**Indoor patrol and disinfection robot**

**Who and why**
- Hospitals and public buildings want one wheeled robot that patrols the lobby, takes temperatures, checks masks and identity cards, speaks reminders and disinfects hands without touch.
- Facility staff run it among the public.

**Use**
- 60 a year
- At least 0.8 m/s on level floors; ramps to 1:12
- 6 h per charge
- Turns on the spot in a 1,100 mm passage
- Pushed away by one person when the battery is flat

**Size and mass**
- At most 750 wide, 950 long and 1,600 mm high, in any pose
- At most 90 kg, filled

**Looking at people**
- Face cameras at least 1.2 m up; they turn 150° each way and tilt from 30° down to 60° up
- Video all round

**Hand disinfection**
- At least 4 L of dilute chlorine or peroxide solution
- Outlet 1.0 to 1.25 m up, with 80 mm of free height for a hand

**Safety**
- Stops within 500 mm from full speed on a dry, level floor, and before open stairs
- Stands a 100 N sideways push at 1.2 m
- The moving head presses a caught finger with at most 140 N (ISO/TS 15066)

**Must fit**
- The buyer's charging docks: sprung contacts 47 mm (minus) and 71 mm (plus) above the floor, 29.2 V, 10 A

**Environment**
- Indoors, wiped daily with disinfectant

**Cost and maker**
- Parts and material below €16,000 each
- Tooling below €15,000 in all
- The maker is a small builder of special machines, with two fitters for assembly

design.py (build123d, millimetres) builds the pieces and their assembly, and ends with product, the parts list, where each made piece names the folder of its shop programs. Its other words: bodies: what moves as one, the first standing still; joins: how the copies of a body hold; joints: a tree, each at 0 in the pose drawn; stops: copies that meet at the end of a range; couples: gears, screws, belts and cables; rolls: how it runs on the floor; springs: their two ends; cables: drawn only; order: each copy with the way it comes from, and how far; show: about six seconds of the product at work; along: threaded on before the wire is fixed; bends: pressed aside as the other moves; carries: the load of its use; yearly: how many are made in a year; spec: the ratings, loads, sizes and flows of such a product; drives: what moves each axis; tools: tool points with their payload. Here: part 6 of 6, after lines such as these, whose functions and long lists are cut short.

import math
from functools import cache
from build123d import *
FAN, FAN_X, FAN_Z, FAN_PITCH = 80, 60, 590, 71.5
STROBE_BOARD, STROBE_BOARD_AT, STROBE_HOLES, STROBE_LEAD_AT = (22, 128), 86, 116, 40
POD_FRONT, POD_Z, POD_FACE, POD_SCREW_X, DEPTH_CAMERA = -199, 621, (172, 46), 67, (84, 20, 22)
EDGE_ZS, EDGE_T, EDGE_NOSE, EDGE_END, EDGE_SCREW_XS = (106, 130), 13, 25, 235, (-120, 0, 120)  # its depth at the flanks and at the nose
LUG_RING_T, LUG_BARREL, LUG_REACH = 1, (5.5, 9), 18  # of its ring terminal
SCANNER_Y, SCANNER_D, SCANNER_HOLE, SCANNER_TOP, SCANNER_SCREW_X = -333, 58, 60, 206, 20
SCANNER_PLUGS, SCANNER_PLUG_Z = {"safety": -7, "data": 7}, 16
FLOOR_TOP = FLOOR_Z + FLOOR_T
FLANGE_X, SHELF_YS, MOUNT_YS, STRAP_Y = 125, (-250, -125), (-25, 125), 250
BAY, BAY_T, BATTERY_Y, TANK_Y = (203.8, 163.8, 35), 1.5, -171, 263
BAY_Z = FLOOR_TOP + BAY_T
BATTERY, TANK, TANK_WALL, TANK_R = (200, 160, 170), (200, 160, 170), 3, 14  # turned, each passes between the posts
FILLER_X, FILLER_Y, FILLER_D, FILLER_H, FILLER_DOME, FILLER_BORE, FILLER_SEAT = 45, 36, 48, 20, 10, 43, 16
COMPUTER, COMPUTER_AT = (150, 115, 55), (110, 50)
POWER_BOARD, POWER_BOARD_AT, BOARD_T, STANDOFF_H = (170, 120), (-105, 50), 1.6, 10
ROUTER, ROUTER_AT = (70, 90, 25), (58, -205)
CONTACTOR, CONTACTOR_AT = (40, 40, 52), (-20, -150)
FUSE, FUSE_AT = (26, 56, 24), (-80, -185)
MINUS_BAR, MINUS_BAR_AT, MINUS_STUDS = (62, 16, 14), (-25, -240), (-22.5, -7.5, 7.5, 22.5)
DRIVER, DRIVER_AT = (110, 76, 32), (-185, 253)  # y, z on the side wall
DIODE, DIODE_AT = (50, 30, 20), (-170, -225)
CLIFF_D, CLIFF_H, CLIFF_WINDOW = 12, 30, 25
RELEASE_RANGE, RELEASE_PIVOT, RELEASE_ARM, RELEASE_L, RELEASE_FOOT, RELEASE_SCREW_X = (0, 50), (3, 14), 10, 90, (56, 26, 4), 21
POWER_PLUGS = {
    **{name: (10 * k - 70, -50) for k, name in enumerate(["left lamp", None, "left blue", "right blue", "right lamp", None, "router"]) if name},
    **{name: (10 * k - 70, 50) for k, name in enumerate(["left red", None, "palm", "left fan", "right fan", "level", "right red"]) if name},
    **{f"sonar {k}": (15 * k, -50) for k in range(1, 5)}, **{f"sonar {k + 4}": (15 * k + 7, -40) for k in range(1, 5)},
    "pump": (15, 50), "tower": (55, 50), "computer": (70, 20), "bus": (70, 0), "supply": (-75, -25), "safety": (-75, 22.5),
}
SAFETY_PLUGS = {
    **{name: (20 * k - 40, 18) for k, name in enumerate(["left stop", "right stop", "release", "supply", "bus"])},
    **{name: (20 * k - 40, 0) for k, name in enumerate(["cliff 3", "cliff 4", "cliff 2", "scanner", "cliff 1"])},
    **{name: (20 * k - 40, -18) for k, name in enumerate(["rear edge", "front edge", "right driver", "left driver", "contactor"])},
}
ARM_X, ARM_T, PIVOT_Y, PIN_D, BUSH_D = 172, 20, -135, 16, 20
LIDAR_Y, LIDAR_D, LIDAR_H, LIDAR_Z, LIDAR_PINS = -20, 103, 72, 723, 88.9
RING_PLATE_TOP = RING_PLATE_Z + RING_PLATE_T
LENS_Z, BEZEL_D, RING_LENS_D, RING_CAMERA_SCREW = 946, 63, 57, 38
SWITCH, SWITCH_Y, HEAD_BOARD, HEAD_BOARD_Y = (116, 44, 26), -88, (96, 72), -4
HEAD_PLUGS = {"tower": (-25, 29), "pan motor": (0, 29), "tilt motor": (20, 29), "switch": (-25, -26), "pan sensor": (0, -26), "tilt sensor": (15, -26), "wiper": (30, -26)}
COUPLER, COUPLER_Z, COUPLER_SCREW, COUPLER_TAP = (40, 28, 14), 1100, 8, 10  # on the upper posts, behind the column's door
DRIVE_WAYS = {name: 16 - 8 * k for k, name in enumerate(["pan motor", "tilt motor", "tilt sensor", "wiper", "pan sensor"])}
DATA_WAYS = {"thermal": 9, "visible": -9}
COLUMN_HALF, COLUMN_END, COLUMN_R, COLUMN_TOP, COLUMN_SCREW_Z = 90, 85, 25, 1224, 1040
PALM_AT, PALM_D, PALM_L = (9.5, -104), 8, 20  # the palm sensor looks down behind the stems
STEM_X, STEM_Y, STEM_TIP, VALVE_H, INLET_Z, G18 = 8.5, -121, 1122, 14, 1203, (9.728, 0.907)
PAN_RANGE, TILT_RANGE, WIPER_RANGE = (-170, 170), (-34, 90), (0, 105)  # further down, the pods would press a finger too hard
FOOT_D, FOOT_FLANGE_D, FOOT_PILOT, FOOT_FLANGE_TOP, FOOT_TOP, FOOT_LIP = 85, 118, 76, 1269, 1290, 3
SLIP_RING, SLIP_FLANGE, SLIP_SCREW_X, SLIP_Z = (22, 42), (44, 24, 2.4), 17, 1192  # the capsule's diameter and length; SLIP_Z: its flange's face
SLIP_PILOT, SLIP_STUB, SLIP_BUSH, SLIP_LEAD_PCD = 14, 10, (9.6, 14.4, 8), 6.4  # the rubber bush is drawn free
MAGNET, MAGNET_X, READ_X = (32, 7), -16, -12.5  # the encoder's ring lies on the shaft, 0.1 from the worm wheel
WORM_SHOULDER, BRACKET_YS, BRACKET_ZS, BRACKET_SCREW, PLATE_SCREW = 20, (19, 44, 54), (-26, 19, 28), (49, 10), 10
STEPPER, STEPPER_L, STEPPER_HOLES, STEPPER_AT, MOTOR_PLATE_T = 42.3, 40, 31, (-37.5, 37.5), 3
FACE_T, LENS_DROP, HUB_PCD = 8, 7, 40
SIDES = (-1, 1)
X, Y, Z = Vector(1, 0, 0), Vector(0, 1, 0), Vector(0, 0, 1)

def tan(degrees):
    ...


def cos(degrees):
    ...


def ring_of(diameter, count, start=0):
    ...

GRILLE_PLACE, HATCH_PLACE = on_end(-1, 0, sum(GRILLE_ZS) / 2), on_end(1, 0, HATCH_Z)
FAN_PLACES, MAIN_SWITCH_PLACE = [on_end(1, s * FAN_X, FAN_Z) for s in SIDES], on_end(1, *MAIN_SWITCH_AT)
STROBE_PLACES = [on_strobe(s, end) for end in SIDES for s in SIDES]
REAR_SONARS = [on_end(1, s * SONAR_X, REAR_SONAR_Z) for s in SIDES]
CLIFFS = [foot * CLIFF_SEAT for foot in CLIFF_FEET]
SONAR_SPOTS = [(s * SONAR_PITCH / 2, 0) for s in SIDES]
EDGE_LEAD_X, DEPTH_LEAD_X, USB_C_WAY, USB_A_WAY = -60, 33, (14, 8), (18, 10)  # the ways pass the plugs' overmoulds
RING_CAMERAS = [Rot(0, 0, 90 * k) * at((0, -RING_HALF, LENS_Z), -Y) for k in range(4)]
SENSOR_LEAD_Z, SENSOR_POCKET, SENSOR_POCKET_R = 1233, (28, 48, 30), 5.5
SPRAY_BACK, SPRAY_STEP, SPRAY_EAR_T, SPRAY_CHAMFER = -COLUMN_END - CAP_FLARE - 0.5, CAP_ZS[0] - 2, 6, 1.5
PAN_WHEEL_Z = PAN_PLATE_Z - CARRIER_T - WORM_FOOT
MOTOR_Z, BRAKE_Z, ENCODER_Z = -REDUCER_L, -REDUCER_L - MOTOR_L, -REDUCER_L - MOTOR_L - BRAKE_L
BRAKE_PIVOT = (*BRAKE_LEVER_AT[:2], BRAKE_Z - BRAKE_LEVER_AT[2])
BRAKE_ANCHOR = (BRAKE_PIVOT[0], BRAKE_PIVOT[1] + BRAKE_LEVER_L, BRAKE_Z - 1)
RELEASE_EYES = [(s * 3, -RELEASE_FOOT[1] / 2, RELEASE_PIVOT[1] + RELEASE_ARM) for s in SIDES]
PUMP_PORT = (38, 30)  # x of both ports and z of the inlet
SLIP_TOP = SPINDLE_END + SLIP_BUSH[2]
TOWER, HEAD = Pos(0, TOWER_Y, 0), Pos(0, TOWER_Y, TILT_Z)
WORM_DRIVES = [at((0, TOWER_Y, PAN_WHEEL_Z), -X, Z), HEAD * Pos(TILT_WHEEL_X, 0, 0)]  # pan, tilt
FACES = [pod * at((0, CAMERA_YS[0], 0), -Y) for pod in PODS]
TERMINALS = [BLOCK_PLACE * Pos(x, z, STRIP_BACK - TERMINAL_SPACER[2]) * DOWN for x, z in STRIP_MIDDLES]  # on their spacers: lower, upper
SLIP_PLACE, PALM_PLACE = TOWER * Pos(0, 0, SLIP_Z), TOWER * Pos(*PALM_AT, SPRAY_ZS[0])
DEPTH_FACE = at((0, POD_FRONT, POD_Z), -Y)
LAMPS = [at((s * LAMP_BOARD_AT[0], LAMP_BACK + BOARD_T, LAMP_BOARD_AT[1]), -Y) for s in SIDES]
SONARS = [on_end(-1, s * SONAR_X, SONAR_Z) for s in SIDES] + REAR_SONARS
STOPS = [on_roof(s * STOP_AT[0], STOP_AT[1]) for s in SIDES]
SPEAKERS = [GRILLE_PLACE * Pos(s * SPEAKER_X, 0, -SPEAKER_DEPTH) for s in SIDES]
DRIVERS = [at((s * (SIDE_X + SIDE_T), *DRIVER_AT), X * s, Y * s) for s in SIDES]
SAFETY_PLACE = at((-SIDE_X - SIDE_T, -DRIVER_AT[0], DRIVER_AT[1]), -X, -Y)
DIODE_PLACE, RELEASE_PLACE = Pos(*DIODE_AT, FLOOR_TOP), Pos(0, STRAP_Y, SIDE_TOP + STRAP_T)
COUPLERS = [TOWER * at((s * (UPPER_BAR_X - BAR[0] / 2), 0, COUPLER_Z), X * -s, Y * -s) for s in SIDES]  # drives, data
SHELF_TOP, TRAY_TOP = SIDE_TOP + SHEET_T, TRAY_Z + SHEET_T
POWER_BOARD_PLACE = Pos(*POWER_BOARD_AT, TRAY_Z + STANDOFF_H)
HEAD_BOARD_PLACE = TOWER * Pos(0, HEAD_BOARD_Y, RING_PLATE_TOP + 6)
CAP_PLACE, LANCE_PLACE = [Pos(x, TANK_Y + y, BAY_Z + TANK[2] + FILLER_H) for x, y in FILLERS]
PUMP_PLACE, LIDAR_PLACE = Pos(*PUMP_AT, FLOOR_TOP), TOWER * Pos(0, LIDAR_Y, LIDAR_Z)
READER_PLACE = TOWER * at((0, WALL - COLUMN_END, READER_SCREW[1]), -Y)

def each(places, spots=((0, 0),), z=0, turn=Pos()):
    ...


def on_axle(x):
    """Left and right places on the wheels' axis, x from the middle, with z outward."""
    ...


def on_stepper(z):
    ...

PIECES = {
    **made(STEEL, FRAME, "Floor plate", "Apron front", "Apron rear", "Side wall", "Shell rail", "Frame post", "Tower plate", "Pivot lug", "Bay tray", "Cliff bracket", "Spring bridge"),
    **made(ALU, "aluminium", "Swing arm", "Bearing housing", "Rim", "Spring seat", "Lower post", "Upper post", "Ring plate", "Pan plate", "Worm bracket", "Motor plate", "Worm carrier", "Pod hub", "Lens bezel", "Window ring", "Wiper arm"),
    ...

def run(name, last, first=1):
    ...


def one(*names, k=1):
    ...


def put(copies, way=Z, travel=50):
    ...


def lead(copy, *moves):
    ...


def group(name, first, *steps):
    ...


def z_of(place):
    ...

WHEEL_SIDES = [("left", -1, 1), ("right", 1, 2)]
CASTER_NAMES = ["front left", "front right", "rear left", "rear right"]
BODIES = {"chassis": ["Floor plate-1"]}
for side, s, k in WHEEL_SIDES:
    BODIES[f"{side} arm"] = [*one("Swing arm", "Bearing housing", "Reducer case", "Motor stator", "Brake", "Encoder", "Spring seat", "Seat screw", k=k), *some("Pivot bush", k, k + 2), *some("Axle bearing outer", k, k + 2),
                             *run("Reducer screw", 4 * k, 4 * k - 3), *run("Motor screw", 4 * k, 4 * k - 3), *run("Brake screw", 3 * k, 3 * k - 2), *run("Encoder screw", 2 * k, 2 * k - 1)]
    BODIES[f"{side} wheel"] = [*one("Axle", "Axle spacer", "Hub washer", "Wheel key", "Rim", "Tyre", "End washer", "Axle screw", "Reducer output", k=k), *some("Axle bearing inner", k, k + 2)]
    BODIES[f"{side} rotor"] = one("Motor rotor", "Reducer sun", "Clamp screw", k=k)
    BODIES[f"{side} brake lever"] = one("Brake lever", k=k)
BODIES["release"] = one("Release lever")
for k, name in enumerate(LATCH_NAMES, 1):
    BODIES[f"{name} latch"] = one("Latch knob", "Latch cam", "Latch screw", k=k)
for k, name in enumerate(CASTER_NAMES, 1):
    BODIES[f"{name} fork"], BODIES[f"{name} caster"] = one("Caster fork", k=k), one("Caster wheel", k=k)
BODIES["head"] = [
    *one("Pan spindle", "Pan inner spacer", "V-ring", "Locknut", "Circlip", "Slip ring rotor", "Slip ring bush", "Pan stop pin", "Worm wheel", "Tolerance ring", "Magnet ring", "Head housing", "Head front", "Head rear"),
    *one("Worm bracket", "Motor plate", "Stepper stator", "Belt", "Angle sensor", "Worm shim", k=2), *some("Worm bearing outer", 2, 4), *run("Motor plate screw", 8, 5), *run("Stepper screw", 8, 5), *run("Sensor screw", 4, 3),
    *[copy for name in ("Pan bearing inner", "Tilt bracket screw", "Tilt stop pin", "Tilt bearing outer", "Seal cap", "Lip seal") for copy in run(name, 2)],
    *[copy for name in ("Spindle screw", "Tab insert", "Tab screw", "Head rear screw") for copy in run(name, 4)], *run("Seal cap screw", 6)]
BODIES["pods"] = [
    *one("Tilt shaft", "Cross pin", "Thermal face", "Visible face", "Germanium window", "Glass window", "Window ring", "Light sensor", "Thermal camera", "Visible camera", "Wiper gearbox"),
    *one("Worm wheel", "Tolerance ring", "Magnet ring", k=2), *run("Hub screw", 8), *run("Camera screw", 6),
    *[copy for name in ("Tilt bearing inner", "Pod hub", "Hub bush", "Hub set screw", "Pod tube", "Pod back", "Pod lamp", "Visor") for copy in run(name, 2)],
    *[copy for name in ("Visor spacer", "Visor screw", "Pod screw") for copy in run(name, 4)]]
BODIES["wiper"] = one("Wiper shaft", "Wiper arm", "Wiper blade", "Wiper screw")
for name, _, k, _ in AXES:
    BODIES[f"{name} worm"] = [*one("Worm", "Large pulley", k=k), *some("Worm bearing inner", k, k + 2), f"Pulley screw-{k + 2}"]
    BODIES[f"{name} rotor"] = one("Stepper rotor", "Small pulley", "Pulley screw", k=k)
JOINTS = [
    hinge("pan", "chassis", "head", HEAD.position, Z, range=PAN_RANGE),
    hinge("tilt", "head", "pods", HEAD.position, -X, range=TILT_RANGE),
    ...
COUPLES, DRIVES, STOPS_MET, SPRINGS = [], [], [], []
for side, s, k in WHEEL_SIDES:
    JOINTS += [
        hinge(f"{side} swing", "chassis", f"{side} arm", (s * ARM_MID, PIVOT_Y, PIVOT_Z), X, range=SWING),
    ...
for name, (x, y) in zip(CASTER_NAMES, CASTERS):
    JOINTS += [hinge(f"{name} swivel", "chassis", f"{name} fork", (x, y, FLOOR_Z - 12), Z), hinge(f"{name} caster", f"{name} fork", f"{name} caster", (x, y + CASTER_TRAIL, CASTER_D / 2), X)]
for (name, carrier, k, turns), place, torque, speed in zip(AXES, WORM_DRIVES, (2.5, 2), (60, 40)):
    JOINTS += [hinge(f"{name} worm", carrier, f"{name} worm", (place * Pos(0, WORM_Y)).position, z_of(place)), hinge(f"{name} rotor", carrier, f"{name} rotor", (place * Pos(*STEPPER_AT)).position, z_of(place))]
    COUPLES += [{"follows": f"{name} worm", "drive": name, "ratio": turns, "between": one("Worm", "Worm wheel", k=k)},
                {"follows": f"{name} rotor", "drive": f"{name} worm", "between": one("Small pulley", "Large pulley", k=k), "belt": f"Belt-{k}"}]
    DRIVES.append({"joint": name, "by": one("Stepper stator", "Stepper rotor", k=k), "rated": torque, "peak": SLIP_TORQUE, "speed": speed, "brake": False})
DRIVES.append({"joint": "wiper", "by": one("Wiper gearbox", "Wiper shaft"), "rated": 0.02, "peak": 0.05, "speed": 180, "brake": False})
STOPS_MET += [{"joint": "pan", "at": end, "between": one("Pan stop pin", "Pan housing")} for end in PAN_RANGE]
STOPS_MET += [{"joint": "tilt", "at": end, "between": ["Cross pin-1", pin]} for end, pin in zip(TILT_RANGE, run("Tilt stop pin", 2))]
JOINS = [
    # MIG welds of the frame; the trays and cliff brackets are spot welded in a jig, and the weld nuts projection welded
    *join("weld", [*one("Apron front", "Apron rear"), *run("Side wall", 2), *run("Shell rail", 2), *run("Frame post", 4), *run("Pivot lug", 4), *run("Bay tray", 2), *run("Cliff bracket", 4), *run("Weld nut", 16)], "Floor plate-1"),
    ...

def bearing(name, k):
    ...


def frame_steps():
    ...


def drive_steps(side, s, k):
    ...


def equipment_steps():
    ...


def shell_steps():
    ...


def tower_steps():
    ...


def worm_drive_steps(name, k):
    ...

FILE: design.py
def head_steps():
    pods = [step for side, s, k in WHEEL_SIDES for step in (
        group(f"{side} pod", f"Pod tube-{k}", *[lead(copy, (s * 10, 0, 0), (0, -110, 0)) for copy in one("Pod hub", "Hub bush", k=k)], put(run("Hub screw", 4 * k, 4 * k - 3), X * -s)),
        put(f"@{side} pod", X * s), put(f"Hub set screw-{k}", -Y, 80), put(f"Pod back-{k}", Y))]
    return [
        *worm_drive_steps("pan", 1), *worm_drive_steps("tilt", 2), group("tilt shaft", "Tilt shaft-1", put("Magnet ring-2", X, 80)),
        *[group(f"cap {k}", f"Seal cap-{k}", put(f"Lip seal-{k}", X * s)) for _, s, k in WHEEL_SIDES],
        group("head front", "Head front-1", put(run("Tab insert", 2), -X), put(run("Tab insert", 4, 3), X)),
        group("head", "Head housing-1", put(run("Tilt stop pin", 2), -X), put(one("Pan stop pin", "Pan spindle"), -Z), put(run("Spindle screw", 4), -Z, 110), put("V-ring-1", -Z, 110),
              # The wheel rests against the housing's wall while the shaft is pushed through it; each bearing is then pressed home by its inner ring. Pins go in with a depth-stop punch.
              put("@tilt wheel", -Y, 70), put("@tilt shaft", -X, 140), put("Cross pin-1", -Y), put(bearing("Tilt bearing", 1), -X), put(bearing("Tilt bearing", 2), X), put("@cap 1", -X), put("@cap 2", X),
              put(run("Seal cap screw", 3), -X), put(run("Seal cap screw", 6, 4), X), put("@tilt drive", Y, 90), put(run("Tilt bracket screw", 2), X),
              put("@head front", -Y), put(run("Tab screw", 2), -X), put(run("Tab screw", 4, 3), X), put("Head rear-1", Y), put(run("Head rear screw", 4), Y)),
        group("foot", "Pan housing-1", put(bearing("Pan bearing", 2), -Z), put(one("Pan outer spacer", "Pan inner spacer"), -Z), put(bearing("Pan bearing", 1), -Z)),
        group("slip ring", "Slip ring bracket-1", put(run("Slip ring nut", 2)), put(one("Slip ring stator", "Slip ring rotor"), -Z), put(run("Slip ring screw", 2), -Z), put("Slip ring bush-1")),
        group("pan-tilt unit", "Pan plate-1", put("@foot"), put(run("Foot screw", 4)), put("Column cap-1", Z, 90), put(run("Cap screw", 2)), put("@head", Z, 110),
              put("Locknut-1", -Z, 60), put("@pan wheel", -Z, 60), put("Magnet ring-1", -Z), put("Circlip-1", -Z),
              lead("@pan drive", (0, 8, 0), (0, 0, -100)), put(run("Carrier washer", 2), -Z, 90), put(run("Carrier screw", 2), -Z, 90), put("@slip ring", -Z, 90), put(run("Slip bracket screw", 2), -Z, 100)),
        put("@pan-tilt unit", Z, 110), put(run("Pan plate screw", 4)), put(run("Blanking plug", 4), Z, 12), *pods,
        group("thermal", "Thermal face-1", put(one("Germanium window", "Light sensor"), -Y), put("Thermal camera-1", Y), put(run("Camera screw", 3), Y, 80)),
        group("wiper", "Wiper arm-1", put("Wiper blade-1", Y)),
        group("visible", "Visible face-1", put(["Window ring-1", *run("Pod lamp", 2)], -Y), put("Glass window-1", -Y), put(one("Wiper gearbox", "Wiper shaft"), Y), put("Visible camera-1", Y), put(run("Camera screw", 6, 4), Y, 100),
              put("@wiper", -Y), put("Wiper screw-1", -Z)),
        put("@thermal", -Y, 90), put("@visible", -Y, 110), put(run("Pod screw", 4), -Z, 15), put(run("Visor spacer", 4)), put(run("Visor", 2)), put(run("Visor screw", 4)),
        group("spray head", "Spray head-1", put("Way plug-1", X), put(one("Hand sensor", "Hose connector"), Y), put(["Palm sensor-1", *run("Anti-drip valve", 2)], -Z), put(run("Stem", 2), -Z), put(run("Nozzle", 2), -Z)),
        put("@spray head", -Y), put(run("Spray head screw", 2), -Y), put(run("Stay post", 2)), put("Spray stay-1"), put(run("Stay screw", 2) + run("Stay post screw", 2)),
        put("Column door-1", Y), put(run("Door screw", 4), Y),
    ]


def cable(d, finish, *corners, core=0, bend=None):
    """A cable on straight legs, bent at each corner, or core -1 or 1 of a twin lead d wide. A body's name among the corners says what carries those after it."""
    points, body = [], "chassis"
    for corner in corners:
        if isinstance(corner, str):
            body = corner
        else:
            points.append((body, Vector(corner)))
    legs = [(b - a).normalized() for (_, a), (_, b) in zip(points, points[1:])]
    through, radius = [[*points[0], legs[0]]], bend or 3.6 * d
    for (body, corner), into, out in zip(points[1:], legs, legs[1:]):
        half = into.get_angle(out) / 2
        reach, belly = radius * tan(half), radius / cos(half) - radius
        through += [[body, corner - into * reach, into], [body, corner + (out - into).normalized() * belly, (into + out).normalized()], [body, corner + out * reach, out]]
    through.append([*points[-1], legs[-1]])
    beside = Y if abs(legs[-1].X) > 0.9 else X  # the two pins of a plug lie along x
    for row in through[::-1]:
        if row is through[0] and abs(legs[0].X) < 0.9:
            beside = X * math.copysign(1, beside.X)
        beside = (beside - row[2] * beside.dot(row[2])).normalized()
        row[1] += beside * core * d / 4
    return {"d": d / 2 if core else d, "finish": finish, "through": through}


def twin(d, *corners):
    return [cable(d, finish, *corners, core=core) for core, finish in zip(SIDES, (RED_LEAD, BLACK_LEAD))]


def spot(place, x=0, y=0, z=0):
    return (place * Pos(x, y, z)).position


def power_plug(name, pole=0):
    return spot(POWER_BOARD_PLACE, POWER_PLUGS[name][0], POWER_PLUGS[name][1] + 2.5 * pole, BOARD_T)


def head_plug(name):
    return spot(HEAD_BOARD_PLACE, *HEAD_PLUGS[name], BOARD_T)


def computer_port(face, k):
    return spot(Pos(*COMPUTER_AT, TRAY_TOP), 17 * k - 8.5, face * (COMPUTER[1] / 2 + 3), 32)


def switch_port(k):
    return spot(TOWER, 12.5 * k, SWITCH_Y + 13, RING_PLATE_TOP + SWITCH[2] + 1)


def driver_port(side, y):
    """A socket in the rear end of a wheel driver."""
    return spot(DRIVERS[side > 0], side * (DRIVER[0] / 2 + 5), y, 20)


def safety_port(name):
    return spot(SAFETY_PLACE, *SAFETY_PLUGS[name], DRIVER[2] + 3)


def diode_stud(side):
    return spot(DIODE_PLACE, 12 * side, 0, DIODE[2] + 6)


def coupler_port(name, end, away=0):
    """The lower (-1) or upper (1) socket of a lead's coupler, or the point away from it."""
    return spot(COUPLERS[name in DATA_WAYS], (DRIVE_WAYS | DATA_WAYS)[name], end * (COUPLER[1] / 2 + 2 + away), COUPLER[2] / 2)


def to_coupler(d, finish, name, start, z):
    """A lead from the head board or the switch to its coupler. It is plugged before the band goes on."""
    end = coupler_port(name, -1)
    return cable(d, finish, start, (start.X, start.Y, z), (end.X, end.Y, z + 40), end)


def from_coupler(name, away):
    return coupler_port(name, 1), coupler_port(name, 1, away)


SLIP_WAYS = dict(zip(["thermal", "tilt sensor", "tilt motor", "wiper", "visible"], ring_of(SLIP_LEAD_PCD, 5)))


def through_slip_ring(d, finish, name, rise, *corners):
    """The standing lead from a coupler to the slip ring, and the turning one from its rotor up the spindle and on through corners."""
    x, y = SLIP_WAYS[name]
    port, bend = from_coupler(name, rise)
    return [cable(d, finish, port, bend, spot(TOWER, x, y, bend.Z), spot(SLIP_PLACE, x, y, -SLIP_RING[1])),
            cable(d, finish, "head", spot(TOWER, x, y, SLIP_TOP), spot(TOWER, x, y, FOOT_TOP - 10), *corners)]


def to_safety(name, start, *corners):
    """A lead to the safety controller's middle row, along the left side wall."""
    port = safety_port(name)
    return cable(4, GREY_LEAD, *start, *corners, (corners[-1][0], port.Y, port.Z), port)


def from_cliff(k):
    return spot(CLIFFS[k - 1], z=CLIFF_H), spot(CLIFFS[k - 1], z=CLIFF_H + 13)


def from_scanner(name, away):
    return [(SCANNER_PLUGS[name], SCANNER_Y + SCANNER_D / 2 + 4 + y, FLOOR_TOP + SCANNER_PLUG_Z) for y in (0, away)]


def from_terminal(k, away):
    return [spot(TERMINALS[k], -LUG_REACH - x, 0, LUG_BARREL[0] / 2 - 0.5) for x in (0, away)]


def release_cables(side, s, k):
    """The sheath and the wire of a brake's Bowden cable."""
    gearmotor, eye = on_axle(ARM_X)[k - 1], spot(RELEASE_PLACE, *RELEASE_EYES[k - 1])
    anchor = spot(gearmotor, *BRAKE_ANCHOR)
    way = [(eye.X, 170, eye.Z), (eye.X, 150, 270), (s * 78, anchor.Y, 270), f"{side} arm", (s * 78, anchor.Y, anchor.Z)]
    ends = (eye.X, STRAP_Y + RELEASE_PIVOT[0] - 6, eye.Z), spot(gearmotor, *BRAKE_ANCHOR[:2], BRAKE_PIVOT[2] + 3)
    return [cable(5, BLACK_LEAD, eye, *way, anchor, bend=35), cable(1.5, "steel", "release", ends[0], "chassis", *way, f"{side} brake lever", ends[1], bend=35)]


def minus_stud(k):
    return spot(Pos(*MINUS_BAR_AT, SHELF_TOP), MINUS_STUDS[k], 0, MINUS_BAR[2] + 8)


def contactor_stud(side, face):
    return spot(Pos(*CONTACTOR_AT, SHELF_TOP), 10 * side, 6 * face, CONTACTOR[2] + 4)


def in_head(*corners):
    return [spot(HEAD, *corner) for corner in corners]


def drive_leads(side, s, k):
    """Motor, brake and encoder leads flex between the swing arm and the arch in the side wall."""
    leads = []
    for d, socket, z, port in ((6, (0, 36, MOTOR_Z - 48), 163, -18), (3, (13, 34, BRAKE_Z - 12), 177, 0), (3.5, (-10, 24, ENCODER_Z - 8), 188, 18)):
        start, end = spot(on_axle(ARM_X)[k - 1], *socket), spot(DRIVERS[k - 1], s * port, -DRIVER[1] / 2 - 5, 15)
        leads.append(cable(d, GREY_LEAD, f"{side} arm", start, (start.X, start.Y, z), "chassis", (end.X, start.Y, z), (end.X, end.Y, z), end))
    return leads


RED_LEAD, BLACK_LEAD, GREY_LEAD, DATA_LEAD, HOSE = "red plastic", "black plastic", "grey plastic", "blue plastic", "white plastic"

# Supply rails
#   24 V battery rail: pack 25.6 V 30 Ah, 40 A fuse, main switch, 6 mm2 leads. Minus is the bus bar.
#   24 V drive rail: the contactor (80 A) feeds both wheel drivers, 15 A each and 30 A peak, on 4 mm2 leads, and on the power board the pump (0.5 A, 1 A fuse) and the head's motors (1.2 A, 2 A fuse).
#   24 V logic rail: from the contactor's inlet to the power board: computer 1.5 A and tower 1.6 A (3 A fuses), converters 0.6 A, and safety controller with low scanner and cliff sensors 0.5 A (2 A fuses).
#   12 V rail: converter on the power board, 3 A: router 0.35 A, fans 0.25 A, headlights 0.25 A, strobes 0.3 A.
#   5 V rails: converters on the power board (controller, sonars, palm sensor, float switch, 0.2 A) and the head board (controller, angle sensors, 0.1 A); the wiper's own, 0.1 A, hangs on the drive rail.
#   USB 5 V from the computer: depth camera, card reader, hand sensor. PoE from the switch: lidar, ring cameras, pod cameras.
#   Charging: the two strips, 29.2 V 10 A, reach the main fuse through the ideal diode and its 15 A fuse. So the strips are dead off the dock, and the dock wakes a flat pack, with the main switch on or off.
# Drivers and inputs
#   Wheel motors, brakes and encoders: each on its wheel driver, by the three leads of drive_leads; the drivers listen to the computer on CAN.
#   They ramp at 1 m/s2 at most. The safety controller sets their safe limited speed: 0.85 m/s ahead, and 0.1 m/s for creeping, docking and reversing; 10 degrees a second on the spot.
#   Stop buttons, bumpers, the release lever's switch, cliff sensors and the low scanner's two fields: two channels each to the safety controller, which finds crossed or shorted cores.
#   Controller and brakes take 50 ms, and the tyres stop it at 1.67 m/s2 on a floor with a friction of 0.5: 220 from 0.85 m/s.
#   Low scanner: anything within 1.3 m of the bumper brings it down to creep in 0.46 m; anything within 0.6 m drops the brakes unless it already creeps (100 + 220 to stop). Its data go to the computer by USB.
#   Depth camera: when it sees a foot or anything else low ahead, the computer slows the robot to creep.
#   Cliff sensors: a drop of 80, or no echo, drops the brakes (60 + 220 to stop, of the 555 that they look ahead); then it may only creep away.
#   A stop button or the release lever opens the contactor, whose mirror contact is watched, and takes safe torque off to both drivers, which drops the brakes at once.
#   That cuts wheels, pan, tilt, wiper and pump, until the button is pulled and the operator starts the robot again.
#   A bumper takes safe torque off and drops the brakes; after 1 s the controller frees, by the drivers' safe direction inputs, only creeping away from it.
#   At creep that takes 3 + 5 + 3 of the 18 that it gives at nose and tail, and turning 6 of the 7 at its flanks.
#   Without power, the lever behind the locked hatch releases both brakes by Bowden cables.
#   Pan and tilt steppers: two A4988 on the head board, set to 0.7 A. The absolute angle sensors read the shafts themselves, so nothing is homed and a slip is seen at once.
#   Wiper servo: an output of the head board. The tilt, wiper and pod camera leads take 18 ways of the slip ring, so the pan twists none of them; all the unit's leads part at the couplers.
#   Pump, fans, headlights and strobes: transistors on the power board. Sonars, palm sensor and float switch: its inputs. Speakers: the computer's amplifier.
#   Pod lamps: outputs of the visible camera. Daylight sensor: input of the thermal camera.
#   The hand sensor's camera only starts the spoken prompt. The pump gives 2 ml, and only while the palm sensor sees a hand under the nozzles, 70 to 140 below it; the ring cap lies 160 below.
CABLES = [
    *[lead for side in WHEEL_SIDES for lead in drive_leads(*side) + release_cables(*side)],
    cable(6, HOSE, spot(LANCE_PLACE, z=20), (FILLER_X, 299, 375), (150, 299, 375), (253, 290, 260), (253, 290, 163), spot(PUMP_PLACE, PUMP_PORT[0], 60, PUMP_PORT[1])),  # tank to strainer
    cable(6, HOSE, spot(PUMP_PLACE, PUMP_PORT[0], 0, PUMP_PORT[1] + 34), (253, 170, 420), (130, 122, 560), (28, 122, 620), (28, 122, 1115), (28, 15, 1130), (0, 15, INLET_Z), spot(TOWER, 0, 17 - COLUMN_END, INLET_Z)),  # pump to spray head
    cable(6, RED_LEAD, (-60, -102, BAY_Z + BATTERY[2] + 8), (-60, -102, 370), (-125, -102, 370), (-125, -102, 325), (-80, -100, 325), (FUSE_AT[0], FUSE_AT[1] + 32, SHELF_TOP + 13)),  # battery to fuse
    cable(6, RED_LEAD, (FUSE_AT[0], FUSE_AT[1] - 32, SHELF_TOP + 13), (-80, -240, 325), (-80, -240, 370), (-140, -240, 370), (-140, -240, 315), (-140, 285, 315), (-185, 285, 315), (-183, 285, 447), spot(MAIN_SWITCH_PLACE, 5, 0, -40)),  # fuse to main switch
    cable(6, RED_LEAD, spot(MAIN_SWITCH_PLACE, -5, 0, -40), (-173, 280, 447), (-115, 280, 447), (-115, -50, 447), (-115, -50, 368), (-115, -95, 368), (-30, -95, 368), contactor_stud(-1, 1)),  # main switch to contactor
    cable(6, BLACK_LEAD, (-30, -102, BAY_Z + BATTERY[2] + 8), (-30, -102, 360), (15, -102, 360), (15, -175, 360), (-32.5, -175, 360), (-32.5, -240, 360), minus_stud(1)),  # battery to minus bar
    cable(4, RED_LEAD, contactor_stud(1, 1), (-10, -125, 368), (-10, -125, 330), (-10, -90, 330), (-165, -90, 330), (-165, -90, 295), (-129.5, -90, 295), (-129.5, -90, 237), driver_port(-1, -16)),  # contactor to left driver
    cable(4, RED_LEAD, contactor_stud(1, -1), (-10, -175, 368), (165, -175, 368), (165, -175, 300), (129.5, -175, 300), (129.5, -105, 300), (129.5, -105, 237), driver_port(1, -16)),  # contactor to right driver
    cable(4, BLACK_LEAD, minus_stud(0), (-47.5, -240, 360), (-47.5, -85, 360), (-47.5, -85, 325), (-165, -85, 325), (-165, -85, 290), (-129.5, -85, 290), (-129.5, -85, 225), driver_port(-1, -28)),  # minus bar to left driver
    cable(4, BLACK_LEAD, minus_stud(3), (-2.5, -240, 365), (-2.5, -180, 365), (170, -180, 365), (170, -180, 300), (170, -100, 300), (129.5, -100, 300), (129.5, -100, 225), driver_port(1, -28)),  # minus bar to right driver
    cable(4, RED_LEAD, contactor_stud(-1, -1), (-30, -175, 368), (-65, -175, 368), (-65, -110, 368), (-130, -110, 368), (-130, 20, 368), (-180, 22.5, 370), power_plug("supply", -1)),  # contactor inlet to power board
    cable(4, BLACK_LEAD, minus_stud(2), (-17.5, -240, 360), (-55, -240, 360), (-55, -110, 360), (-130, -110, 360), (-130, 25, 360), (-180, 27.5, 360), power_plug("supply", 1)),  # minus bar to power board
    cable(4, RED_LEAD, contactor_stud(1, 1), (-10, -110, 368), (-10, -85, 390), (-180, -85, 390), (-180, 32.5, 390), power_plug("supply", 3)),  # contactor outlet to power board
    cable(3.5, RED_LEAD, *from_terminal(1, 12), (-57, -281, 71), (-57, -281, 152), (-85, -302, 152), (-182, -302, 152), (-182, -262, 190), (-182, -225, 190), diode_stud(-1)),  # upper charging strip
    cable(3.5, RED_LEAD, diode_stud(1), (-158, -225, 325), (-158, -260, 325), (-80, -260, 325), (FUSE_AT[0], FUSE_AT[1] - 32, SHELF_TOP + 13)),  # charge diode to fuse
    cable(3.5, BLACK_LEAD, *from_terminal(0, 12), (-57, -273, 55), (-57, -273, 360), (-17.5, -240, 360), minus_stud(2)),  # lower charging strip
    cable(4, GREY_LEAD, (EDGE_LEAD_X, -386.6, sum(EDGE_ZS) / 2), (-60, -350, 118), (-64, -320, 105), (-64, -277, 105), (-64, -277, 146), (-90, -308, 146), (-200, -308, 152), (-205, -272, 160), (-215, -225, 235), (-200, -100, 235), (-200, 205, 235), safety_port("front edge")),  # front bumper edge
    cable(4, GREY_LEAD, (-EDGE_LEAD_X, 386.6, sum(EDGE_ZS) / 2), (60, 350, 118), (-135, 335, 105), (-135, 335, 170), (-200, 315, 170), (-200, 280, 235), (-200, 225, 235), safety_port("rear edge")),  # rear bumper edge
    cable(4, GREY_LEAD, (CONTACTOR_AT[0], CONTACTOR_AT[1] + 25, SHELF_TOP + 22), (-20, -95, 334), (-173, -95, 334), (-173, -95, 235), (-173, 145, 235), safety_port("contactor")),  # contactor coil and mirror contact
    cable(4, GREY_LEAD, driver_port(-1, 10), (-129.5, -100, 263), (-181, -60, 245), (-181, 165, 235), safety_port("left driver")),  # safe inputs of the left driver
    cable(4, GREY_LEAD, driver_port(1, 10), (129.5, -85, 263), (155, -40, 263), (155, 35, 263), (155, 35, 317), (-190, 35, 317), (-190, 35, 235), (-190, 185, 235), safety_port("right driver")),  # safe inputs of the right driver
    cable(3, GREY_LEAD, spot(RELEASE_PLACE, -14, -4, 14), (-45, 246, 328), (-90, 185, 328), (-175, 185, 328), (-175, 185, 271), safety_port("release")),  # release lever's switch
    cable(4, GREY_LEAD, power_plug("safety"), (-180, 72.5, 382), (-185, 165, 382), (-185, 165, 271), safety_port("supply")),  # safety controller's supply
    cable(3, DATA_LEAD, safety_port("bus"), (-165, 145, 271), (-165, 150, 395), (-120, 122, 395), (135.5, 122, 395), (135.5, 150, 395), (135.5, 150, 359), computer_port(1, 2)),  # CAN of the safety controller
    cable(4, GREY_LEAD, computer_port(1, -3), (50.5, 130, 359), (-35, 130, 359), (-35, 70, 360), power_plug("computer")),  # computer supply
    cable(3, DATA_LEAD, computer_port(1, -2), (67.5, 130, 359), (67.5, 130, 335), (-35, 130, 335), (-35, 130, 365), (-35, 50, 365), power_plug("bus")),  # RS-485 bus
    *twin(3, (ROUTER_AT[0] - 15, ROUTER_AT[1] + 48, SHELF_TOP + 14), (43, -125, 326), (-25, -125, 326), (-25, -80, 326), (-115, -80, 326), (-115, -80, 360), (-115, 0, 360), power_plug("router")),  # router supply
    cable(4, DATA_LEAD, (ROUTER_AT[0] + 15, ROUTER_AT[1] + 48, SHELF_TOP + 14), (73, -75, 326), (73, -75, 359), (73, -40, 359), (118.5, -40, 359), computer_port(-1, 1)),  # router Ethernet
    cable(3, DATA_LEAD, (30, -102, BAY_Z + BATTERY[2] + 8), (30, -102, 325), (30, -45, 325), (67.5, -45, 325), (67.5, -45, 359), computer_port(-1, -2)),  # CAN of the battery
    cable(3, DATA_LEAD, driver_port(-1, 22), (-129.5, -110, 275), (-155, -110, 275), (-155, -110, 335), (-155, -85, 335), (-75, -85, 335), (-75, -45, 335), (50.5, -45, 335), (50.5, -45, 359), computer_port(-1, -3)),  # CAN of the left driver
    cable(3, DATA_LEAD, driver_port(1, 22), (129.5, -110, 275), (169.5, -110, 275), (169.5, -45, 275), (169.5, -45, 359), computer_port(-1, 4)),  # CAN of the right driver
    cable(3.5, DATA_LEAD, *from_scanner("data", 17), (7, -283, 320), (7, -255, 320), (115, -255, 320), (115, -45, 320), (152.5, -45, 320), (152.5, -45, 359), computer_port(-1, 3)),  # low scanner's data
    to_safety("scanner", from_scanner("safety", 17), (-7, -283, 253), (-60, -297, 253), (-215, -297, 253)),  # low scanner's supply and fields
    cable(3.5, DATA_LEAD, spot(DEPTH_FACE, DEPTH_LEAD_X, 0, -DEPTH_CAMERA[2]), (33, -35, 621), (101.5, -35, 621), (101.5, -35, 359), computer_port(-1, 0)),  # depth camera
    *twin(2.5, spot(SPEAKERS[0], z=-19), (-95, -245, 334), (-55, -245, 334), (-55, -245, 355), (-55, -30, 355), (-55, -30, 335), (84.5, -30, 335), (84.5, -30, 359), computer_port(-1, -1)),  # left speaker
    *twin(2.5, spot(SPEAKERS[1], z=-19), (95, -315, 334), (95, -315, 315), (115, -315, 315), (115, -45, 315), (115, -45, 359), (135.5, -45, 359), computer_port(-1, 2)),  # right speaker
    cable(4, GREY_LEAD, spot(STOPS[0], z=-40), (-183, 287, 540), (-205, 225, 480), (-205, 225, 271), safety_port("left stop")),  # left stop button
    *twin(2.5, spot(LAMPS[0], 0, -14), (-207, -300, 320), (-150, -300, 320), (-150, -45, 320), (-175, -45, 320), (-175, -45, 360), (-175, 0, 360), power_plug("left lamp")),  # left headlight
    *twin(2.5, spot(FAN_PLACES[0], 0, -FAN / 2, -20), (-60, 321.5, 535), (-115, 321.5, 535), (-115, 290, 535), (-115, 290, 440), (-115, 170, 440), (-115, 170, 360), (-145, 170, 360), (-145, 100, 360), power_plug("left fan")),  # left fan
    *twin(2.5, spot(STROBE_PLACES[0], 0, STROBE_LEAD_AT), spot(STROBE_PLACES[0], 0, STROBE_LEAD_AT, -10), (-216.5, 17, 365), (-215, 35, 365), (-155, 35, 365), (-155, 0, 365), power_plug("left blue")),  # left blue strobe
    *twin(2.5, spot(STROBE_PLACES[2], 0, STROBE_LEAD_AT), spot(STROBE_PLACES[2], 0, STROBE_LEAD_AT, -10), (-213.5, 90.5, 575), (-213.5, 25, 575), (-213.5, 25, 375), (-175, 25, 375), (-175, 100, 375), power_plug("left red")),  # left red strobe
    cable(4, GREY_LEAD, spot(STOPS[1], z=-40), (183, 287, 560), (183, 205, 560), (-195, 205, 560), (-195, 205, 271), safety_port("right stop")),  # right stop button
    *twin(2.5, spot(LAMPS[1], 0, -14), (207, -300, 320), (120, -300, 320), (120, -170, 320), (120, -170, 375), (-70, -170, 375), (-70, -90, 375), (-135, -90, 375), (-135, 0, 375), power_plug("right lamp")),  # right headlight
    *twin(2.5, spot(FAN_PLACES[1], 0, -FAN / 2, -20), (60, 321.5, 530), (-115, 321.5, 530), (-115, 295, 530), (-115, 295, 440), (-135, 295, 440), (-135, 100, 440), power_plug("right fan")),  # right fan
    *twin(2.5, spot(STROBE_PLACES[1], 0, STROBE_LEAD_AT), spot(STROBE_PLACES[1], 0, STROBE_LEAD_AT, -10), (216.5, 17, 550), (216.5, -35, 550), (105, -35, 550), (105, -35, 345), (-145, -35, 345), (-145, -35, 365), (-145, 0, 365), power_plug("right blue")),  # right blue strobe
    *twin(2.5, spot(STROBE_PLACES[3], 0, STROBE_LEAD_AT), spot(STROBE_PLACES[3], 0, STROBE_LEAD_AT, -10), (213.5, 90.5, 580), (110, 90.5, 580), (110, 140, 580), (110, 140, 360), (-115, 140, 360), (-115, 100, 360), power_plug("right red")),  # right red strobe
    cable(2.5, GREY_LEAD, spot(SONARS[0], *SONAR_SPOTS[0], -24), (-217, -290, 243.5), (-100, -290, 243.5), (-100, -290, 340), (-100, -85, 340), (-120, -85, 340), (-120, -85, 360), (-120, 0, 360), (-90, 0, 360), power_plug("sonar 1")),  # sonar 1
    cable(2.5, GREY_LEAD, spot(SONARS[0], *SONAR_SPOTS[1], -24), (-193, -295, 243.5), (-105, -295, 243.5), (-105, -295, 335), (-105, -105, 335), (-105, -105, 360), (-75, -105, 360), (-75, 0, 360), power_plug("sonar 2")),  # sonar 2
    cable(2.5, GREY_LEAD, spot(SONARS[1], *SONAR_SPOTS[0], -24), (193, -290, 243.5), (-90, -290, 243.5), (-90, -290, 340), (-90, -95, 340), (-60, -95, 340), (-60, -95, 360), (-60, 0, 360), power_plug("sonar 3")),  # sonar 3
    cable(2.5, GREY_LEAD, spot(SONARS[1], *SONAR_SPOTS[1], -24), (217, -305, 243.5), (217, -305, 325), (115, -305, 325), (115, -50, 325), (115, -50, 365), (115, -20, 365), (-45, -20, 365), (-45, 0, 365), power_plug("sonar 4")),  # sonar 4
    *[cable(2.5, GREY_LEAD, start, start - z_of(HATCH_PLACE) * (20 + 4 * k), (start.X, 225, 470 + 4 * k), (5 * k - 60, 225, 470 + 4 * k), (plug.X, plug.Y, 410 + 4 * k), plug)  # rear sonars
      for k, place in enumerate(each(REAR_SONARS, SONAR_SPOTS, -24)) for start, plug in [(place.position, power_plug(f"sonar {k + 5}"))]],
    to_safety("cliff 1", from_cliff(1), (-175, -205, 253)),  # front left cliff sensor
    to_safety("cliff 2", from_cliff(2), (165, -205, 253), (165, 45, 253), (165, 45, 317), (-222, 45, 317), (-222, 45, 253)),  # front right cliff sensor
    to_safety("cliff 3", from_cliff(3), (-180, 250, 253)),  # rear left cliff sensor
    to_safety("cliff 4", from_cliff(4), (155, 215, 253), (155, 215, 317), (-212, 215, 317)),  # rear right cliff sensor
    *twin(3, spot(PUMP_PLACE, -45, 0, PUMP_PORT[1]), (115, 170, 163), (115, 140, 163), (75, 140, 163), (75, 165, 163), (75, 165, 365), (75, 135, 365), (-90, 135, 365), (-90, 100, 365), power_plug("pump")),  # pump
    *twin(2.5, spot(LANCE_PLACE, 16, 0, 15), (61, 299, 365), (61, 135, 372), (-125, 135, 372), (-125, 100, 372), power_plug("level")),  # float switch
    cable(4, GREY_LEAD, power_plug("tower"), (-50, 100, 370), (-50, 180, 370), (-85, 180, 370), (-85, 180, 680), (-25, 180, 680), (-25, 115, 680), (-25, 115, 920), (-25, 75, 920), head_plug("tower")),  # tower supply and bus
    cable(4, DATA_LEAD, computer_port(1, -1), (84.5, 130, 359), (84.5, 130, 680), (-20, 130, 680), (-20, 130, 895), (-85, 130, 895), (-85, -25, 895), (-85, -25, 940), (-37.5, -25, 940), switch_port(-3)),  # tower Ethernet
    cable(3, DATA_LEAD, computer_port(1, 0), (101.5, 130, 359), (75, 130, 359), (75, 130, 670), (-30, 130, 670), (-30, 130, 890), (-30, 85, 890), (-30, 85, 1067), spot(READER_PLACE, -30, -50, -15)),  # card reader
    cable(3, DATA_LEAD, computer_port(1, 1), (118.5, 140, 359), (118.5, 140, 680), (118.5, 110, 680), (-20, 110, 680), (-20, 110, 1040), (-22, 5, 1110), (-22, 5, SENSOR_LEAD_Z), (0, -15, SENSOR_LEAD_Z), spot(TOWER, 0, SPRAY_BACK - SENSOR_POCKET[2] + 12, SENSOR_LEAD_Z)),  # hand sensor
    cable(2, GREY_LEAD, power_plug("palm"), (-155, 100, 380), (-155, 185, 380), (-65, 185, 380), (-65, 185, 675), (-14, 185, 675), (-14, 124, 675), (-14, 124, 1030), (-17, 8, 1110), (-17, 8, SENSOR_LEAD_Z), (5, -15, SENSOR_LEAD_Z), (5, -42, SENSOR_LEAD_Z),
          spot(TOWER, *PALM_AT, SENSOR_LEAD_Z), spot(PALM_PLACE, z=PALM_L)),  # palm sensor
    cable(3, GREY_LEAD, head_plug("switch"), (-25, 20, 925), (-25, -25, 925), switch_port(-2)),  # switch supply
    cable(4, DATA_LEAD, spot(LIDAR_PLACE, 0, LIDAR_D / 2, 10), (0, 115, 733), (35, 115, 733), (35, 115, 875), (-15, 115, 875), (-15, 115, 930), (37.5, 115, 930), (37.5, -25, 930), switch_port(3)),  # lidar
    cable(4, DATA_LEAD, spot(TOWER * RING_CAMERAS[0], z=-33), (0, -25, LENS_Z), switch_port(0)),  # front ring camera
    cable(4, DATA_LEAD, spot(TOWER * RING_CAMERAS[1], z=-33), (85, 50, 946), (85, -25, 946), (50, -25, 945), switch_port(4)),  # right ring camera
    cable(4, DATA_LEAD, spot(TOWER * RING_CAMERAS[2], z=-33), (0, 115, 946), (-35, 115, 946), (-35, -25, 946), (25, -25, 945), switch_port(2)),  # rear ring camera
    cable(4, DATA_LEAD, spot(TOWER * RING_CAMERAS[3], z=-33), (-85, 50, 946), (-85, 50, 900), (-85, 10, 900), (-50, 10, 900), (-50, 10, 935), (-50, -25, 935), switch_port(-4)),  # left ring camera
    *[to_coupler(3 if "motor" in name else 2, GREY_LEAD, name, head_plug(name), 955 + 5 * k) for k, name in enumerate(DRIVE_WAYS)],
    *[to_coupler(3.5, DATA_LEAD, name, switch_port(s), 960 + 3 * s) for s, name in zip(SIDES, DATA_WAYS)],
    cable(3, GREY_LEAD, *from_coupler("pan motor", 68.5), (-55, 97.5, 1184.5), spot(on_stepper(BRACKET_ZS[0])[0], 0, 10, -STEPPER_L - 4)),  # pan stepper
    cable(2, GREY_LEAD, *from_coupler("pan sensor", 45), (20, 27, 1170), (20, 27, PAN_WHEEL_Z + READ_X), spot(WORM_DRIVES[0], READ_X, -5, BRACKET_ZS[0] + 6)),  # pan angle sensor
    *through_slip_ring(3, GREY_LEAD, "tilt motor", 14, *in_head((-6, -1, -42), (-31, -22, -41), (-29, -50, -25), (-27, -50, 34), (-14.5, 47.5, 34), (-14.5, 47.5, 18))),  # tilt stepper
    *through_slip_ring(2, GREY_LEAD, "tilt sensor", 22, *in_head((-6, 4, -22), (5.5, 1, -22))),  # tilt angle sensor
    *through_slip_ring(3.5, DATA_LEAD, "thermal", 18, *in_head((4, -1, -38), (10, -46, -38), (8, -38, 2)), "pods", *in_head((-13, 0, 2), (-88, 0, 2), (-127, 1, 2), (-127, 10, 28), (-100, 10, 28), (-100, 10, -7), (-100, -9, -7))),  # thermal camera
    *through_slip_ring(3.5, DATA_LEAD, "visible", 18, *in_head((-1, -5, -39), (-16, -46, -39), (-21, -36, -2)), "pods", *in_head((-7, 0, -2), (80, 0, -2), (127, 1, 2), (127, 10, 28), (100, 10, 28), (100, 10, -7), (100, -5, -7))),  # visible camera
    *through_slip_ring(2, GREY_LEAD, "wiper", 22, *in_head((-4.5, -5, -35), (-10, -42, -35), (-14, -34, 1)), "pods", *in_head((-4, -1, 1.5), (82, 3, 1.5), (95, 3, -22), (127, 3, -22), (127, -32, -22))),  # wiper servo
    *twin(2, "pods", *in_head((-100, -62, 26), (-100, -26, 26), (-100, -26, 14))),  # daylight sensor
    *twin(2, "pods", *in_head((83, -62, 27), (88, -26, 27), (88, -26, 14))),  # inner pod lamp
    *twin(2, "pods", *in_head((114, -62, 27), (112, -26, 27), (112, -26, 14))),  # outer pod lamp
]

product = {
    "name": "Indoor patrol and disinfection robot",
    "yearly": 60,
    "pieces": PIECES,
    "bodies": BODIES,
    "joins": JOINS,
    "joints": JOINTS,
    "couples": COUPLES,
    "drives": DRIVES,
    "stops": STOPS_MET,
    "springs": SPRINGS,
    "bends": [["Wiper blade-1", copy] for copy in one("Glass window", "Window ring", "Visible face") + ["Pod lamp-2"]],
    "rolls": {"along": -Y, "wheels": [[f"{side} wheel", f"Tyre-{k}"] for side, _, k in WHEEL_SIDES] + [[f"{name} caster", f"Caster wheel-{k}"] for k, name in enumerate(CASTER_NAMES, 1)]},
    "tools": [{"on": "Visible face-1", "at": (FACES[1] * Pos(0, -LENS_DROP)).position, "payload_kg": 0}, {"on": "Tank-1", "at": (0, TANK_Y, BAY_Z + TANK[2] / 2), "payload_kg": 5}],
    "cables": CABLES,
    "order": [*frame_steps(), *[step for side in WHEEL_SIDES for step in drive_steps(*side)], *equipment_steps(), *shell_steps(), *tower_steps(), *head_steps()],
    "show": [
        {"move": {"roll": 600, "pan": -50}, "seconds": 1.6},
        {"move": {"pan": 125, "tilt": 20}, "seconds": 2.9},
        {"move": {"pan": 40, "tilt": 55}, "seconds": 1.4},
        {"move": {"pan": 0, "tilt": -15, "wiper": WIPER_RANGE[1]}, "seconds": 1.7},
        {"light": True, "seconds": 0.5},
        {"move": {"roll": 900, "tilt": 0, "wiper": 0}, "seconds": 1.2},
    ],
    "carries": [{"on": ["Bay tray-2"], "newtons": 55}],
    "spec": {"size": [679, 823, 1400], "grams": 75000, "volts": 24, "run_hours": 6,  # the mass is an estimate, with the tank empty
             "flows": [{"of": "water", "bar": 4, "in": spot(TOWER, 0, 15 - COLUMN_END, INLET_Z), "out": spot(TOWER, s * STEM_X, STEM_Y, STEM_TIP + 1), "bore": 0.6} for s in SIDES]},
}
